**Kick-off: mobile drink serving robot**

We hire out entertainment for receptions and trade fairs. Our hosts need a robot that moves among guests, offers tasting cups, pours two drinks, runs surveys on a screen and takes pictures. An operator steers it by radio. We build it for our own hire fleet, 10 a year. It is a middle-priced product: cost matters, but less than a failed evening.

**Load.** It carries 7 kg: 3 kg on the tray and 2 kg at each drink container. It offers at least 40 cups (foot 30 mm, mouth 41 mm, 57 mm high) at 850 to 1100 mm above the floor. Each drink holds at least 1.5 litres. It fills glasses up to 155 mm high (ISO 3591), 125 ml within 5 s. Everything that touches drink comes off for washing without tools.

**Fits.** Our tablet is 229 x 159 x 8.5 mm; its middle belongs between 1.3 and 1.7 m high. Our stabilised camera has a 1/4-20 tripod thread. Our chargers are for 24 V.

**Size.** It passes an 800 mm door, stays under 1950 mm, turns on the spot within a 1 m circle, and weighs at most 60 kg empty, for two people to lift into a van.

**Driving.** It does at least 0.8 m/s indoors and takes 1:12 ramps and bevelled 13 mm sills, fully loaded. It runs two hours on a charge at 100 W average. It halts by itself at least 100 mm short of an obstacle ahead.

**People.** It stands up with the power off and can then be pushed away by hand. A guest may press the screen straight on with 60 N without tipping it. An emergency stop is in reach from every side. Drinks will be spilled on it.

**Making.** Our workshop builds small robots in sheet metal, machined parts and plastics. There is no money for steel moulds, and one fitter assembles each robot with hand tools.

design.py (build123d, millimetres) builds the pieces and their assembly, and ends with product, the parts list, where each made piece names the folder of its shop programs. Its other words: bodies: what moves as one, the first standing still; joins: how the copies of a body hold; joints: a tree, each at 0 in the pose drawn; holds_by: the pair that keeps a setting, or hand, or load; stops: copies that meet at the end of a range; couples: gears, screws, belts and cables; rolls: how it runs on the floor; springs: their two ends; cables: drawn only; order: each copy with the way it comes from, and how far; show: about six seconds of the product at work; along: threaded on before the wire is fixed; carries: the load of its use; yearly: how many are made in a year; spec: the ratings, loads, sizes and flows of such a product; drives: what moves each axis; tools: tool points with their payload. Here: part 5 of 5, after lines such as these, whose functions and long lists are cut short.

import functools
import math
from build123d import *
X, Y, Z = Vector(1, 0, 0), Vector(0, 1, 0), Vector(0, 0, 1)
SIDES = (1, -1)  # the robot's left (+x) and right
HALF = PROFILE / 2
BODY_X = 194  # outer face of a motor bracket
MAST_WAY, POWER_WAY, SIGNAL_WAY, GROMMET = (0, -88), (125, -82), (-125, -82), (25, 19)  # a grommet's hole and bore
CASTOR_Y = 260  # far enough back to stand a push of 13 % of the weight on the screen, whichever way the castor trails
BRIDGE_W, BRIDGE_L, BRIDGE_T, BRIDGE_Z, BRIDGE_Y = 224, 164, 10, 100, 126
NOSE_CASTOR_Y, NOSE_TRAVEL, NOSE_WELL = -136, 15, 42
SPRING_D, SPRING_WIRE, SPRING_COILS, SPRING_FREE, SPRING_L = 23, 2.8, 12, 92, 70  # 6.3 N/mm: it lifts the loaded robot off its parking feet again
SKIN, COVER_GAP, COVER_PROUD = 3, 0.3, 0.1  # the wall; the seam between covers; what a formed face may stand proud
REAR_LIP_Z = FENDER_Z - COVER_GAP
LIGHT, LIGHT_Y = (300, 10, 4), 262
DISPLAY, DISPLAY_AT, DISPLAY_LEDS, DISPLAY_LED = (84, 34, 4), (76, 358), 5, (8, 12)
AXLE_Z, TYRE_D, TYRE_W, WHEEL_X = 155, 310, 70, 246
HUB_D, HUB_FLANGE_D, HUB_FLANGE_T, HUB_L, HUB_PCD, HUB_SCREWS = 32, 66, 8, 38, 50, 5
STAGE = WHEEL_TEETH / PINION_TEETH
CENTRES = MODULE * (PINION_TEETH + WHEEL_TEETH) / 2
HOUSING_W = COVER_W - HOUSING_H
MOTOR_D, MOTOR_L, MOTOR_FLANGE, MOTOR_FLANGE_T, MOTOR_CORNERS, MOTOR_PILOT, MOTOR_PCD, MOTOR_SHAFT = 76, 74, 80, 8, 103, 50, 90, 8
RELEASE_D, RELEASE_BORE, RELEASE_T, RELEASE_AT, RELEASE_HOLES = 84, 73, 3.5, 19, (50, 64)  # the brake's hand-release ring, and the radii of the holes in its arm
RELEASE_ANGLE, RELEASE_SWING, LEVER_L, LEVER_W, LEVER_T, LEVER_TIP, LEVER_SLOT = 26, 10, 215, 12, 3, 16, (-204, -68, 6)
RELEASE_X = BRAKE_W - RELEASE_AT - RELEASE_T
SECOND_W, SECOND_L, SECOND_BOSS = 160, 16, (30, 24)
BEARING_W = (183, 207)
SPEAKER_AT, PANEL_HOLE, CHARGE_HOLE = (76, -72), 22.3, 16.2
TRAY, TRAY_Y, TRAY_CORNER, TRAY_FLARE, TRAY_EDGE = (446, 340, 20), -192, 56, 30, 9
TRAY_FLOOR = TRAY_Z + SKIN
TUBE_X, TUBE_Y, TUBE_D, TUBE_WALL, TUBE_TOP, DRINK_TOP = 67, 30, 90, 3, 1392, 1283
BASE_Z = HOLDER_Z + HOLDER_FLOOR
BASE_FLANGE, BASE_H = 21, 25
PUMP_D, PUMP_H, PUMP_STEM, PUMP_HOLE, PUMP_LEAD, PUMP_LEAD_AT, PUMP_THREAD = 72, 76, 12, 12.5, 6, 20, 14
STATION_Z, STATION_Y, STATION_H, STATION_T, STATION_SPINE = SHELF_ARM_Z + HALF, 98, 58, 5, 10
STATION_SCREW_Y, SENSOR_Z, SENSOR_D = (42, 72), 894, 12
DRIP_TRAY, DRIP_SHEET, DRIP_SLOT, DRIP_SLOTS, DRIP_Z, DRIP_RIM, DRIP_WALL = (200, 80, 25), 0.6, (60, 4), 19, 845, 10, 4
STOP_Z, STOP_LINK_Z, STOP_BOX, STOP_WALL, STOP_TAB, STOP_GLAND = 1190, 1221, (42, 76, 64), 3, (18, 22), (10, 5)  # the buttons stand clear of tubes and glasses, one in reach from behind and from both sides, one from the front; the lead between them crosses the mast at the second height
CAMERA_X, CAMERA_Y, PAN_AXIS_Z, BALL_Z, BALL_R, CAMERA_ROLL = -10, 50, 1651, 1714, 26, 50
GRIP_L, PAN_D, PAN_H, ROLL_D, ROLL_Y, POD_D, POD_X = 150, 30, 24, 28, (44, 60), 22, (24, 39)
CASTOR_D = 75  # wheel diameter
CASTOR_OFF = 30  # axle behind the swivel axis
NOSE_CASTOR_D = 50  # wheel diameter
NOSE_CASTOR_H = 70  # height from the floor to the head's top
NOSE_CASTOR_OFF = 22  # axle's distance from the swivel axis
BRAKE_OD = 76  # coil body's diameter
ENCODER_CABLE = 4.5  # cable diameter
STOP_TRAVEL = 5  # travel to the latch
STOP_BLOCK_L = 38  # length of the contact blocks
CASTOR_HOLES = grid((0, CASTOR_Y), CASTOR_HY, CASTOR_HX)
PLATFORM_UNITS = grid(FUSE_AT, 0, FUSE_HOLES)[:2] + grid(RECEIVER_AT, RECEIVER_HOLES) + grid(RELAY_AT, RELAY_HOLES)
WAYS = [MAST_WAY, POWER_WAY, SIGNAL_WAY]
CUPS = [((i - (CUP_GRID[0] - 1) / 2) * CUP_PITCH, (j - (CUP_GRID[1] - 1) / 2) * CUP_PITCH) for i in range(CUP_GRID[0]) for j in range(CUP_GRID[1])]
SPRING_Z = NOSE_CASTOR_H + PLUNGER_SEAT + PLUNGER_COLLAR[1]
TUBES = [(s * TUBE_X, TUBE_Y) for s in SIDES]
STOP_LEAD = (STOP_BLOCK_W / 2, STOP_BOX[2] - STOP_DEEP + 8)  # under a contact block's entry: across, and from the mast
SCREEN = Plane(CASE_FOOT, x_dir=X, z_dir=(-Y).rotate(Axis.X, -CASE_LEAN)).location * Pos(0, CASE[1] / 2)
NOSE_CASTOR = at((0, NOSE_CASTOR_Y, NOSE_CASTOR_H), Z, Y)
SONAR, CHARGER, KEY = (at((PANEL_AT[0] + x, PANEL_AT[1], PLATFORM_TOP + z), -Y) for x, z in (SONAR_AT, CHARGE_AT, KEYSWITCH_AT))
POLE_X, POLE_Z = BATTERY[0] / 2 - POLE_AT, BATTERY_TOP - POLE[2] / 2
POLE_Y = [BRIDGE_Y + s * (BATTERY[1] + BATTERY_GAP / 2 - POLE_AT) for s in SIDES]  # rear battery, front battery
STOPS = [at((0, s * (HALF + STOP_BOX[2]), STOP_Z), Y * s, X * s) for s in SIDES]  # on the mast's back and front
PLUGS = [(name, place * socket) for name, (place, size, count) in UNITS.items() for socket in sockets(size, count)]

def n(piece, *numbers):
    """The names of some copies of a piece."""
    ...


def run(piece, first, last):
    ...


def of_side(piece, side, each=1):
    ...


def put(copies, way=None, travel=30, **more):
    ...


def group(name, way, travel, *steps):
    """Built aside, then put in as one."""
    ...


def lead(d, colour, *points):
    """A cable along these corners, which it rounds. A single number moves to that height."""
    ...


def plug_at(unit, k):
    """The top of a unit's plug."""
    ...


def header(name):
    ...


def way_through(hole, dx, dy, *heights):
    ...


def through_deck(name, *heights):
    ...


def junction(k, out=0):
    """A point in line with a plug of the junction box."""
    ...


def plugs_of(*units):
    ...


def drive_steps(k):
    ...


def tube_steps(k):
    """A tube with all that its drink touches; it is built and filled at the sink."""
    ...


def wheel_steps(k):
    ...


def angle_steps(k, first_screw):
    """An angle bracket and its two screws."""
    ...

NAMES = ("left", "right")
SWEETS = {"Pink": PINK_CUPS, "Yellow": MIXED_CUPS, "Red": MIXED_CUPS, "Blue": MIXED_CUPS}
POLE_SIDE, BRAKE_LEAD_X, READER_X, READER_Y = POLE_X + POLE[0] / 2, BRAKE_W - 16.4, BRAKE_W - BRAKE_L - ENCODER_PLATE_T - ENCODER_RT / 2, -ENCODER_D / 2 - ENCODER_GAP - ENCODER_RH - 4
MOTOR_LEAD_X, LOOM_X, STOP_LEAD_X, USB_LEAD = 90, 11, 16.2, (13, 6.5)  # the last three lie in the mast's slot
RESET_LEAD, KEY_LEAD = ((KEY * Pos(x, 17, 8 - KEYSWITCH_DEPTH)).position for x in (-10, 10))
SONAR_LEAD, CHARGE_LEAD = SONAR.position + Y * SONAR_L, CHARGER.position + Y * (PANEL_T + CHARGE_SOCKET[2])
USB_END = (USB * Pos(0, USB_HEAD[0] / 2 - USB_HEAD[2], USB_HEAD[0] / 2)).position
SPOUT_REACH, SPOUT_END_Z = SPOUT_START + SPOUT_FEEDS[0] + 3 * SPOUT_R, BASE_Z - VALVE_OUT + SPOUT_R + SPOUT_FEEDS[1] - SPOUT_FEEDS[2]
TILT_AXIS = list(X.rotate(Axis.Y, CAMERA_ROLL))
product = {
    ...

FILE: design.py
    "bodies": {
        "base": n("Pan", 1),
        **{f"{side} wheel": [c for piece, each in (("Output shaft", 1), ("Output wheel", 1), ("Gear key", 1), ("Hub key", 1), ("Wheel bearing inner ring", 2), ("Sleeve", 2), ("Hub", 1), ("Rim half", 2), ("Tyre", 1),
                                                   ("Wheel screw", HUB_SCREWS), ("Axle washer", 1), ("Axle nut", 1), ("Hub cap", 1), ("Cap screw", 1)) for c in of_side(piece, k, each)] for k, side in enumerate(NAMES, 1)},
        **{f"{side} countershaft": [c for piece, each in (("Countershaft", 1), ("First wheel", 1), ("Counter key", 1), ("Counter bearing inner ring", 2)) for c in of_side(piece, k, each)] for k, side in enumerate(NAMES, 1)},
        **{f"{side} rotor": [c for piece, each in (("Motor rotor", 1), ("Motor pinion", 1), ("Brake disc", 1), ("Encoder ring", 1), ("Set screw", 2)) for c in of_side(piece, k, each)] for k, side in enumerate(NAMES, 1)},
        "castor fork": n("Castor fork", 1), "castor wheel": n("Castor wheel", 1), "anti-tip plunger": ["Plunger-1", "Anti-tip castor head-1"], "anti-tip fork": n("Anti-tip castor fork", 1), "anti-tip wheel": n("Anti-tip castor wheel", 1),
        "brake release": [*n("Brake release ring", 1, 2), "Release lever-1", "Release link-1", *run("Lever screw", 1, 3), "Lever nut-1"],
        "key": n("Key switch lock", 1), "stop button": n("Stop button head", 1), "front stop button": n("Stop button head", 2), "pan arm": n("Camera pan arm", 1), "roll arm": n("Camera roll arm", 1), "camera": n("Camera ball", 1)},
    "joins": [
        *[[f"{a}-{k}", f"{b}-{k}", how] for k in (1, 2) for a, b, how in (
            ("Motor pinion", "Motor rotor", "press"),  # pressed on with the shaft's rear end on the anvil
            ("First wheel", "Countershaft", "press"), ("Counter key", "Countershaft", "press"), ("Gear key", "Output shaft", "press"), ("Hub key", "Output shaft", "press"),
            ("Shaft seal", "Bearing nose", "press"), ("Tube lid", "Drink tube", "rests"),
            ("Spout", "Check valve", "press"),  # a push-in collet, which lets go when its ring is pressed
            ("Drink tube", "Tube base", "glue"), ("Guide bush", "Plunger guide", "press"))],
        *[[tube_base, "Tube holder-1", "rests"] for tube_base in n("Tube base", 1, 2)], ["Drip tray-1", "Drip shelf-1", "rests"],
        *[[f"Pole boot-{j}", f"Battery-{(j + 1) // 2}", "press"] for j in range(1, 5)],
        *[[f"{a}-{j}", f"{b}-{(j + 1) // 2}", "press"] for j in range(1, 5) for a, b in (("Wheel bearing inner ring", "Output shaft"), ("Counter bearing inner ring", "Countershaft"), ("Dowel", "Gear cover"))],
        *[[f"End cap-{k}", rail + "-1", "press"] for k, rail in enumerate(("Front rail", "Front rail", "Rear rail", "Rear rail", "Crossbar", "Crossbar", "Tray arm", "Shelf arm", "Mast"), 1)],
        *[[screw_cup, "Bumper-1", "glue"] for screw_cup in n("Screw cup", 1, 2)],
        ["Left fender-1", "Fender wall-1", "glue"], ["Right fender-1", "Fender wall-2", "glue"], ["Charge display-1", "Fender wall-1", "glue"], ["Floor light-1", "Rear lip-1", "glue"], ["Battery pad-1", "Bridge-1", "glue"], ["Battery rim-1", "Bridge-1", "glue"],
        ["Cable tie-1", "Mast-1", "tie"], *[[strip, "Mast-1", "snap"] for strip in n("Slot strip", 1, 2)],
        ["Microphone-1", "Camera grip-1", "press"], ["USB plug-1", "Tablet-1", "press"],  # held by the springs of their sockets
        ["Tilt sensor-1", "Controller board-1", "glue"],  # soldered
        ["Apple juice-1", "Pump-1", "rests"], ["Orange juice-1", "Tube base-2", "rests"],
        *[[f"Plug-{k}", unit + "-1", "press"] for k, (unit, _) in enumerate(PLUGS, 1)],  # held by their latches
        *[[name, "Platform-1", "snap"] for name in run("Grommet", 1, len(WAYS))], ["Deck grommet-1", "Deck-1", "snap"],
        *[[tasting, "Tray-1", "rests"] for tasting in run("Tasting cup", 1, len(CUPS))],
        *[[f"{name} sweets-{k}", f"Tasting cup-{CUPS.index(spot) + 1}", "rests"] for name, spots in SWEETS.items() for k, spot in enumerate(spots, 1)]],
    "joints": [
        *[{"name": f"{side} {what}", "type": "hinge", "on": "base", "moves": f"{side} {what}", "at": [s * w, y, AXLE_Z], "axis": [1, 0, 0]}
          for s, side in zip(SIDES, NAMES) for what, w, y in (("wheel", BEARING_W[1], 0), ("countershaft", SECOND_W, CENTRES), ("rotor", HOUSING_W - MOTOR_L / 2, 0))],
        {"name": "castor swivel", "type": "hinge", "on": "base", "moves": "castor fork", "at": [0, CASTOR_Y, BRIDGE_Z], "axis": [0, 0, 1]},
        {"name": "castor wheel", "type": "hinge", "on": "castor fork", "moves": "castor wheel", "at": [0, CASTOR_Y + CASTOR_OFF, CASTOR_D / 2], "axis": [1, 0, 0]},
        {"name": "anti-tip plunger", "type": "slide", "on": "base", "moves": "anti-tip plunger", "at": [0, NOSE_CASTOR_Y, SPRING_Z], "axis": [0, 0, 1], "range": [0, NOSE_TRAVEL]},
        {"name": "anti-tip swivel", "type": "hinge", "on": "anti-tip plunger", "moves": "anti-tip fork", "at": list(NOSE_CASTOR.position), "axis": [0, 0, 1]},
        {"name": "anti-tip wheel", "type": "hinge", "on": "anti-tip fork", "moves": "anti-tip wheel", "at": list((NOSE_CASTOR * Pos(NOSE_CASTOR_OFF, 0, NOSE_CASTOR_D / 2 - NOSE_CASTOR_H)).position), "axis": [1, 0, 0]},
        {"name": "key", "type": "hinge", "on": "base", "moves": "key", "at": list(KEY.position), "axis": [0, -1, 0], "range": [-90, 0], "holds_by": ["Key switch lock-1", "Key switch head-1"]},
        {"name": "brake release", "type": "hinge", "on": "base", "moves": "brake release", "at": [RELEASE_X + RELEASE_T / 2, 0, AXLE_Z], "axis": [-1, 0, 0], "range": [0, RELEASE_SWING], "holds_by": ["Brake release ring-1", "Brake body-1"]},
        *[{"name": name, "type": "slide", "on": "base", "moves": name, "at": list(STOPS[k - 1].position), "axis": [0, -SIDES[k - 1], 0], "range": [0, STOP_TRAVEL], "holds_by": [f"Stop button head-{k}", f"Stop button body-{k}"]}
          for k, name in enumerate(("stop button", "front stop button"), 1)],
        {"name": "camera pan", "type": "hinge", "on": "base", "moves": "pan arm", "at": [CAMERA_X, CAMERA_Y, PAN_AXIS_Z], "axis": [0, 0, 1], "range": [-150, 150]},
        {"name": "camera roll", "type": "hinge", "on": "pan arm", "moves": "roll arm", "at": [CAMERA_X, CAMERA_Y + ROLL_Y[0], BALL_Z], "axis": [0, 1, 0], "range": [-CAMERA_ROLL - 30, 0]},
        {"name": "camera tilt", "type": "hinge", "on": "roll arm", "moves": "camera", "at": [CAMERA_X, CAMERA_Y, BALL_Z], "axis": TILT_AXIS, "range": [-35, 90]}],
    "stops": [{"joint": "anti-tip plunger", "at": 0, "between": ["Plunger-1", "Guide bush-1"]}, {"joint": "anti-tip plunger", "at": NOSE_TRAVEL, "between": ["Anti-tip castor head-1", "Plunger guide-1"]}],
    "springs": [{"copy": "Plunger spring-1", "from": ["anti-tip plunger", [0, NOSE_CASTOR_Y, SPRING_Z]], "to": ["base", [0, NOSE_CASTOR_Y, SPRING_Z + SPRING_L]]}],
    "couples": [couple for k, side in enumerate(NAMES, 1) for couple in (
        {"follows": f"{side} countershaft", "drive": f"{side} wheel", "ratio": -STAGE, "between": [f"Countershaft-{k}", f"Output wheel-{k}"]},
        {"follows": f"{side} rotor", "drive": f"{side} countershaft", "ratio": -STAGE, "between": [f"Motor pinion-{k}", f"First wheel-{k}"]})],
    "drives": [*[{"joint": f"{side} wheel", "by": [f"Motor stator-{k}", f"Motor rotor-{k}"], "rated": 10, "peak": 25, "speed": 360, "brake": True} for k, side in enumerate(NAMES, 1)],
               *[{"joint": f"camera {axis}", "by": [f"Camera {a}-1", f"Camera {b}-1"], "rated": 0.1, "peak": 0.15, "speed": 90} for axis, a, b in (("pan", "grip", "pan arm"), ("roll", "pan arm", "roll arm"), ("tilt", "roll arm", "ball"))]],
    "rolls": {"along": [0, -1, 0], "wheels": [["left wheel", "Tyre-1"], ["right wheel", "Tyre-2"], ["castor wheel", "Castor wheel-1"], ["anti-tip wheel", "Anti-tip castor wheel-1"]]},
    "tools": [{"on": "Tray-1", "at": [0, TRAY_Y, TRAY_FLOOR], "payload_kg": 3}],
    "carries": [{"on": ["Tray-1"], "newtons": 30}, *[{"on": [base_name], "newtons": 20} for base_name in n("Tube base", 1, 2)]],
    "spec": {"size": [None, None, 1750], "grams": 46500, "volts": 24, "watts": 100, "run_hours": 2,
             "flows": [{"of": "juice", "bar": 0.3, "in": [x + PUMP_D / 4, y, BASE_Z + BASE_H + 5.5], "out": [x, y + SPOUT_REACH, SPOUT_END_Z + 2], "bore": 4} for x, y in TUBES]},
    "show": [{"move": {"camera roll": -CAMERA_ROLL}, "seconds": 0.6}, {"move": {"roll": 600}, "seconds": 1.8}, {"light": True, "seconds": 0.2},
             {"move": {"camera pan": 80, "camera tilt": 15}, "seconds": 0.9}, {"move": {"camera pan": -80, "camera tilt": -15}, "seconds": 1.4},
             {"move": {"camera pan": 0, "camera tilt": 55}, "seconds": 0.9}, {"move": {"roll": 900, "camera tilt": 0}, "seconds": 1.2}],
    # 24 V: two 12 V 18 Ah batteries in series, on 4 mm2 to the fuse block.
    #   40 A fuse, 4 mm2: contactor, then the motor driver. Each of its channels (20 A) feeds a motor by a 2.5 mm2 cable with Hall leads, and its brake (0.8 A). It ramps the speed at 0.5 m/s2.
    #   A brake's microswitch lies in its coil's lead, so the driver won't run while the brakes are released by hand.
    #   10 A fuse, 2 x 1 mm2: to the key switch and back to the switched bus, which feeds the converter and, by the 1 A fuse, the charge display. 5 A fuse: charge socket.
    #   The charger's plug grounds the socket's third contact, and the board then keeps the contactor open.
    # 12 V, 6 A from the converter: controller board. Its outputs switch two pumps (1 A each), the floor light (0.35 A) and the contactor's coil (0.25 A).
    #   It feeds the safety relay and the radio receiver, whose amplifier drives the speaker; it reads the receiver, both encoders, both cup sensors and the sonar,
    #   and commands the driver by a serial line. It holds the forward speed to one from which the ramp halts the tray's edge 150 short of what the sonar finds.
    #   By its tilt sensor, less the acceleration that the encoders show, it also holds the speed to 0.5 m/s downhill.
    #   No two of its headers take the same plug; their cores are 0.75 mm2 on VH, 0.34 on XH and 0.2 on PH. The mast loom (7 x 0.34 mm2) ends at the junction box, where pumps and cup sensors plug in.
    # Stop: each button has one contact in each of two channels; the buttons lie in series and reach the safety relay by a lead of their own. The relay at once takes the plus from pumps and cup sensors, which the board reads, and the enable from the driver,
    #   which brakes the motors; after 0.5 s it drops the contactor, and the brakes close. Releasing the button starts nothing: the relay closes again only when the key is turned to start
    #   and the contactor's mirror contact shows it open.
    # 5.1 V, 5 A from the converter: tablet (2 A) and camera (1.6 A), each by its own 2 x 0.75 mm2, which drops 0.18 V at most.
    "cables": [
        lead(5, "black", (-POLE_SIDE, POLE_Y[1], POLE_Z), (-114, POLE_Y[1], POLE_Z), (-114, POLE_Y[0], POLE_Z), (-POLE_SIDE, POLE_Y[0], POLE_Z)),
        lead(5, "red", (POLE_SIDE, POLE_Y[1], POLE_Z), (108, POLE_Y[1], POLE_Z), 310, 310, plug_at("Fuse block", 6)),
        lead(5, "black", (POLE_SIDE, POLE_Y[0], POLE_Z), (122, POLE_Y[0], POLE_Z), (122, 110, POLE_Z), (122, 80, 290), 290, plug_at("Fuse block", 7)),
        lead(5, "red", plug_at("Fuse block", 0), 278, *way_through(POWER_WAY, -4, 4.5, 278, 160), 160, plug_at("Contactor", 1)),
        lead(5, "red", plug_at("Contactor", 2), 146, 146, plug_at("Motor driver", 5)),
        lead(5, "black", plug_at("Fuse block", 1), 287, *way_through(POWER_WAY, 4, 4, 287, 170), 146, plug_at("Motor driver", 6)),

        lead(4, "red", plug_at("Fuse block", 2), 296, *way_through(POWER_WAY, -2, -2, 296, 174), (60, -112, 174), (-24, -114, 174), (-34, -152, 174), 174, plug_at("Converter", 3)),
        lead(4, "red", plug_at("Fuse block", 3), 304, (126, -84, 304), (130, -112, 283), 283, KEY_LEAD),
        lead(4, "black", plug_at("Fuse block", 4), 312, (110, -98, 312), CHARGE_LEAD + Y * 59, CHARGE_LEAD),
        lead(2.5, "grey", header("charger"), 182, (-10, -104, 182), (60, -104, 182), *way_through(POWER_WAY, -5, -6, 182, 236), CHARGE_LEAD + (3.4, 30, 0), CHARGE_LEAD + X * 3.4),
        lead(3, "grey", header("sonar"), 166, (100, -112, 166), *way_through(POWER_WAY, 4, -5, 166, 230), (110, -112, 230), SONAR_LEAD + (22, 22, 0), SONAR_LEAD + Y * 22, SONAR_LEAD),
        lead(7, "black", (MOTOR_LEAD_X, -MOTOR_D / 2, AXLE_Z), (MOTOR_LEAD_X, -72, AXLE_Z), plug_at("Motor driver", 4)),
        lead(7, "black", (-MOTOR_LEAD_X, -MOTOR_D / 2, AXLE_Z), (-MOTOR_LEAD_X, -72, AXLE_Z), AXLE_Z, plug_at("Motor driver", 0)),
        lead(3, "black", (BRAKE_LEAD_X, -BRAKE_OD / 2 + 1, AXLE_Z), (BRAKE_LEAD_X, -56, AXLE_Z), AXLE_Z, plug_at("Motor driver", 3)),
        lead(3, "black", (-BRAKE_LEAD_X, -BRAKE_OD / 2 + 1, AXLE_Z), (-BRAKE_LEAD_X, -54, AXLE_Z), (-BRAKE_LEAD_X, -86, 142), (30, -86, 142), 142, plug_at("Motor driver", 1)),
        lead(4, "grey", header("driver"), 132, (-60, -86, 134), (10, -96, 134), (44, -102, 140), 140, plug_at("Motor driver", 2)),
        *[lead(ENCODER_CABLE, "grey", (s * READER_X, READER_Y, AXLE_Z), (s * READER_X, -60, AXLE_Z), (-70 - 6 * s, -60 + 4 * s, 135 - 7 * s), 135 - 7 * s, header(side + " encoder")) for s, side in zip(SIDES, NAMES)],
        lead(4, "black", plug_at("Converter", 2), 138, 138, header("supply")),
        lead(4, "black", header("contactor"), 118, (-10, -84, 118), (24, -116, 122), (40, -146, 142), 142, plug_at("Contactor", 0)),
        lead(3, "black", header("light"), 110, (-76, -40, 106), (-120, -20, 100), (-120, 250, 100), (-172, LIGHT_Y, 130), (-172, LIGHT_Y, REAR_LIP_Z - SKIN - 2), (-LIGHT[0] / 2, LIGHT_Y, REAR_LIP_Z - SKIN - 2)),
        lead(4, "black", header("radio"), 170, *way_through(SIGNAL_WAY, -3, -5, 170, 312), 312, plug_at("Radio receiver", 0)),
        lead(3, "black", plug_at("Radio receiver", 1), 312, (-36, -104, 312), 250, *way_through(MAST_WAY, -5, -5, 250, 197), (36, -116, 197), (SPEAKER_AT[0], -122, 197), (SPEAKER_AT[0], -101, 197)),
        lead(5, "black", header("safety"), 186, *way_through(SIGNAL_WAY, 3, 2, 186, 278), 278, plug_at("Safety relay", 0)),
        lead(3, "black", RESET_LEAD, 284, (60, -116, 286), (-20, -62, 286), 286, plug_at("Safety relay", 1)),
        lead(4, "black", plug_at("Safety relay", 2), 277, (-30, 14, 280), (50, 14, 280), (50, 40, 292), *through_deck("stop", 304, 366), (27, 4, 428), (STOP_LEAD_X, 0, 452), (STOP_LEAD_X, 0, 842), (40, 0, 858), (50, 18, 880), (30, 34, 918),
             (STOP_LEAD[0], HALF + STOP_LEAD[1], 936), (STOP_LEAD[0], HALF + STOP_LEAD[1], STOP_Z - STOP_BLOCK_L / 2)),
        lead(3, "black", (STOP_LEAD[0], HALF + STOP_LEAD[1], STOP_Z + STOP_BLOCK_L / 2), STOP_LINK_Z, (0, HALF, STOP_LINK_Z), (0, -HALF, STOP_LINK_Z), STOP_LINK_Z, (STOP_LEAD[0], -HALF - STOP_LEAD[1], STOP_Z + STOP_BLOCK_L / 2)),
        lead(6, "black", header("mast"), 192, *way_through(MAST_WAY, 0, 5, 192, 250), (32, 18, 252), *through_deck("loom", 304, 362), (28, 0, 404), (LOOM_X, 0, 432), (LOOM_X, 0, 858), (34, 0, 878), (32, 30, 888), junction(2, 34), junction(2)),
        lead(3.5, "black", plug_at("Converter", 0), 200, *way_through(MAST_WAY, -5, 0, 200, 266), (25, 18, 268), *through_deck("tablet", 306, 348), (26, 0, 366), (USB_LEAD[0], 0, 380), (USB_LEAD[0], -USB_LEAD[1], 400),
             (USB_LEAD[0], -USB_LEAD[1], 1368), (USB_LEAD[0], 0, 1392), (30, 0, 1410), (44, -22, 1428), (USB_END.X - 20, 2, 1468), USB_END - SCREEN.z_axis.direction * 28, USB_END),
        lead(3.5, "black", plug_at("Converter", 1), 206, *way_through(MAST_WAY, 4, -3, 206, 274), (40, 18, 268), *through_deck("camera", 306, 352), (27, 0, 380), (USB_LEAD[0], 0, 396), (USB_LEAD[0], USB_LEAD[1], 414),
             (USB_LEAD[0], USB_LEAD[1], 1390), (USB_LEAD[0], 0, 1414), (28, 0, 1430), (42, -16, 1446), (44, -8, 1468), (42, 40, 1470), 1470, (CAMERA_X, CAMERA_Y, PAN_AXIS_Z - GRIP_L)),
        lead(3, "black", plug_at("Fuse block", 5), 300, (70, 82, 300), *through_deck("display", 300, 380), (24, 30, 428), (38, 30, 448), (84, 70, 408), (126, 108, 378), (165, 150, 360), (BODY_X - 2.5, 146, DISPLAY_AT[1]),
             (BODY_X - 2.5, DISPLAY_AT[0] + DISPLAY[0] / 2, DISPLAY_AT[1])),
        *[lead(3, "black", junction(2 + 2 * s), junction(2 + 2 * s, 14), (s * TUBE_X, 54, SENSOR_Z), (s * TUBE_X, STATION_Y + STATION_T - 28, SENSOR_Z)) for s in SIDES],
        *[lead(4, "black", junction(2 + s), junction(2 + s, 24), (s * TUBE_X, 38, 904), 910, (s * TUBE_X, TUBE_Y - PUMP_LEAD_AT, BASE_Z - 6)) for s in SIDES]],
    # Service: the batteries lift out of their rim and slide out to the rear once cowl, lip and clamp bar are off; a drive slides out sideways once its wheel, its fender and the release lever are off.
    # For washing, the clip comes off after its thumb screw; each tube is unplugged and goes to the sink with its pump, valve and spout, and so does the drip tray.
    "order": [
        put(n("Pan", 1)),
        put(run("Board spacer", 1, 4), Z), *group("board", Z, 30, put(n("Controller board", 1)), put(n("Tilt sensor", 1), Z)), put(run("Board screw", 1, 4), Z),
        put(["Motor driver-1", "Converter-1", "Contactor-1"], Z), put(run("Unit screw", 1, 8), Z), put(plugs_of("Motor driver", "Converter", "Contactor"), Z),
        put(run("Pillar", 1, 4), Z), put(run("Pillar screw", 1, 4), -Z),
        *group("bridge", Z, 120, put(n("Bridge", 1)), put(["Castor plate-1", "Castor fork-1", "Castor wheel-1"], -Z), *[put([screw_name], path=[[0, 0, -13], [math.copysign(100, x), 0, 0]]) for screw_name, (x, _) in zip(run("Castor screw", 1, 4), CASTOR_HOLES)],
               put(n("Clamp rod", 1, 2), Z), put(n("Rod nut", 1, 2), -Z), put(n("Rod nut", 3, 4), Z, 200), put(n("Battery pad", 1), Z, 200), put(n("Battery rim", 1), Z, 200)), put(run("Bridge screw", 1, 4), Z, 40),
        *drive_steps(1), *drive_steps(2), put(run("Bracket screw", 1, 8), -Z), put(n("Lever screw", 3), -X),
        *group("platform", Z, 120, put(n("Platform", 1)), put(run("Grommet", 1, len(WAYS)), Z), put(["Fuse block-1", "Radio receiver-1", "Safety relay-1"], Z), put(run("Lug screw", 1, len(PLATFORM_UNITS)), Z, 90),
               put(plugs_of("Fuse block", "Radio receiver", "Safety relay"), Z, 70),
               put(["Speaker frame-1", "Speaker magnet-1", "Speaker cone-1", "Speaker terminals-1"], Z, 40), put(run("Speaker screw", 1, 4), Z),
               put(n("Control panel", 1), Z), put(n("Panel screw", 1, 2), Z, 60)),
        put(run("Platform screw", 1, 4), Z),
        put(["Key switch head-1", "Key switch lock-1"], -Y), put(n("Key switch nut", 1), Y, 20), put(n("Key switch contacts", 1), Y, 15),
        put(n("Charge socket", 1), Y), put(n("Socket nut", 1), -Y), put(n("Sonar", 1), -Y, 50), put(n("Sonar nut", 1), Y, 45),
        put(n("Battery", 1), Z, 200), put(n("Battery", 2), Z, 200), put(run("Pole boot", 1, 4), Z), put(n("Clamp bar", 1), Z), put(n("Clamp nut", 1, 2), Z),
        *group("frame", Z, 220,
               put(n("Centre rail", 1)), put(n("Slot nut M8", 10, 11), -Y, 240), put(n("Core screw", 1), -Y), put(n("Core screw", 2), Y),
               put(n("Rear rail", 1), X, 220), put(n("Slot nut M8", 9), X, 200),
               *[step for k, s in enumerate(SIDES) for step in (
                   *group(f"side rail {k + 1}", X * s, 50, put(n("Side rail", k + 1)), put(n("Slot nut M5", 16 + 2 * k, 17 + 2 * k), -Y, 240), put(n("Core screw", 3 + k), Y)),
                   *group(f"rear post {k + 1}", X * s, 50, put(n("Post", 2 + k)), put(n("Slot nut M8", 7 + k), -Z, 100), put(n("Core screw", 6 + k), Z)))],
               *group("cross rail", -Y, 200, put(n("Cross rail", 1)), put(n("Core screw", 8), X), put(n("Core screw", 9), -X)), put(n("Slot nut M8", 4, 5), -Y, 50),
               put(n("Front rail", 1), X, 400),
               *group("front post", X, 220, put(n("Post", 1)), put([*n("Slot nut M8", 3, 17, 18, 19), "Slot nut M5-1"], -Z, 220), put(n("Core screw", 5), Z),
                      *group("lower guide", Y, 30, put(n("Plunger guide", 1)), put(n("Guide bush", 1), Z)), put(n("Guide screw", 1), Y), put(n("Plunger", 1), Z, 60), put(n("Plunger spring", 1), Z, 100),
                      *group("upper guide", Z, 130, put(n("Plunger guide", 2)), put(n("Guide bush", 2), Z)), put(n("Guide screw", 2), Y)),  # slid down the slot, it loads the spring
               put(n("Slot nut M8", 12, 14), -X, 180), put(n("Slot nut M8", 13), X, 100),
               *angle_steps(3, "Angle screw-10"), *angle_steps(4, "Angle screw-11"), *angle_steps(5, "Angle screw-12"),
               put(n("End cap", 1, 3), X), put(n("End cap", 2, 4), -X), put(n("Deck", 1), Z), put(n("Deck grommet", 1), Z),
               *group("mast", Z, 30, put(n("Mast", 1)), put(n("Slot nut M8", 1, 2, 6) + n("Slot nut M5", 6, 7, 8, 9, 12, 13, 20), Z, 1200)),
               put(n("Large washer", 4), -Z), put(n("Mast screw", 1), -Z, 70), *angle_steps(1, "Long angle screw-1"), *angle_steps(2, "Long angle screw-2")),
        put(run("Core screw", 11, 13), -Z), put(["Anti-tip castor head-1", "Anti-tip castor fork-1", "Anti-tip castor wheel-1"], -Z), put(n("Post collar", 1), -Y, 60), put(n("Slot screw", 1), -Y),
        put(n("Bumper beam", 1), -Y, 120), put(n("Beam post screw", 1), -Y), put(n("Beam screw", 1, 2), X), put(n("Beam screw", 3, 4), -X),
        *group("bumper", -Y, 130, put(n("Bumper", 1)), put(n("Screw cup", 1, 2), -Y, 80)), put(n("Bumper screw", 1, 2), -Y, 80),
        put(n("Parking foot", 1, 2), -Z), put(run("Foot screw", 1, 4), -Z, 50),
        *angle_steps(7, None), *angle_steps(8, None),
        *group("rear lip", Y, 120, put(n("Rear lip", 1)), put(n("Floor light", 1), -Z, 60)), put(n("Cover screw", 1, 2), -Z), put(n("Large washer", 1, 2), Z), put(n("Cover nut", 1, 2), Z),
        *group("rear cowl", Y, 120, put(n("Rear cowl", 1)), put(n("Angle bracket", 9), Z), put(n("Cover screw", 3), Z), put(n("Large washer", 3), -Z), put(n("Cover nut", 3), -Z)), put(n("Angle screw", 9), Y),
        *wheel_steps(1), *wheel_steps(2),
        put(n("Slot strip", 1, 2), X), put(n("Cable tie", 1), in_place="tied"),
        *group("tray arm", Z, 650, put(n("Tray arm", 1)), put(n("Slot nut M5", 2, 3), -Y, 260), put(n("End cap", 7), -Y), put(n("Core screw", 10), Y)), put(n("Slot nut M5", 14, 15), Z, 420), put(["Slot nut M8-16", *n("Slot nut M5", 10, 11)], Z, 160),
        put(n("Angle bracket", 6), Y), put(n("Angle screw", 6), Y),
        *group("shelf arm", Y, 60, put(n("Shelf arm", 1)), put(["Slot nut M8-15", *n("Slot nut M5", 4, 5)], Y, 80), put(n("End cap", 8), Y)), put(n("Angle screw", 13), -Z, 20),
        put(n("Drip shelf", 1), Y, 90), put(n("Slot screw", 4, 5), Z), put(n("Junction box", 1), -Y), put(n("Junction screw", 1, 2), Y, 14), put(n("Junction nut", 1, 2), -Y), put(plugs_of("Junction box"), -Y, 15),
        put(n("Cup sensor", 1, 2), Y, 40), put(n("Sensor nut", 1, 2), -Y, 40),
        put(n("Tube holder", 1), Z, 600), put(n("Slot screw", 6, 7), Y),
        *group("stop box", Y, 30, put(n("Stop box", 1)), put(["Stop button body-1", "Stop button head-1"], Y, 40), put(n("Stop button nut", 1), -Y, 70), put(n("Stop button contacts", 1), -Y, 60)), put(n("Slot screw", 8, 9), Y, 70),
        *group("tray", -Y, 60, put(n("Tray plate", 1)), put(n("Tray", 1), Z), put(run("Rack standoff", 1, 4), Z), put(run("Rack screw", 1, 4), -Z)), put(n("Slot screw", 2, 3), Z),
        *group("cup rack", Z, 90, put(n("Cup rack", 1)), put(n("Card holder", 1), -Z), put(n("Card screw", 1, 2), Z), put(n("Card nut", 1, 2), -Z)), put(run("Rack screw", 5, 8), Z),
        *group("front stop box", -Y, 30, put(n("Stop box", 2)), put(["Stop button body-2", "Stop button head-2"], -Y, 40), put(n("Stop button nut", 2), Y, 70), put(n("Stop button contacts", 2), Y, 60)), put(n("Slot screw", 14, 15), -Y, 70),
        put(n("End cap", 9), Z),
        put(n("Tablet cradle", 1), -Y), put(n("Slot screw", 10, 11), -Y, 50),
        *group("tablet", SCREEN.z_axis.direction, 30, put(n("Tablet frame", 1)), *group("tablet and plug", -SCREEN.z_axis.direction, 30, put(n("Tablet", 1)), put(n("USB plug", 1), X))),
        put(run("Case screw", 1, 4), -SCREEN.z_axis.direction),
        put(n("Crossbar screw", 1), -Y), put(n("Crossbar", 1), X, 140), put(n("End cap", 5), X), put(n("End cap", 6), -X),
        put(n("Camera link", 1), X, 40), put(n("Slot screw", 12, 13), X),
        *group("camera", -X, 30, put(["Camera grip-1", "Camera pan arm-1", "Camera roll arm-1", "Camera ball-1"]), put(n("Microphone", 1), -Y)), put(n("Camera washer", 1), X), put(n("Camera screw", 1), X, 50),
        *tube_steps(1), *tube_steps(2), put(n("Tube clip", 1), path=[[0, 0, 20], [0, 110, 0]]), put(n("Thumb screw", 1), Y, 60), put(n("Drip tray", 1), path=[[0, 0, DRIP_RIM + 2], [0, 100, 0]]),
        put(run("Tasting cup", 1, len(CUPS)), Z, 60), *[put(run(f"{name} sweets", 1, len(spots)), Z, 60) for name, spots in SWEETS.items()]],
}
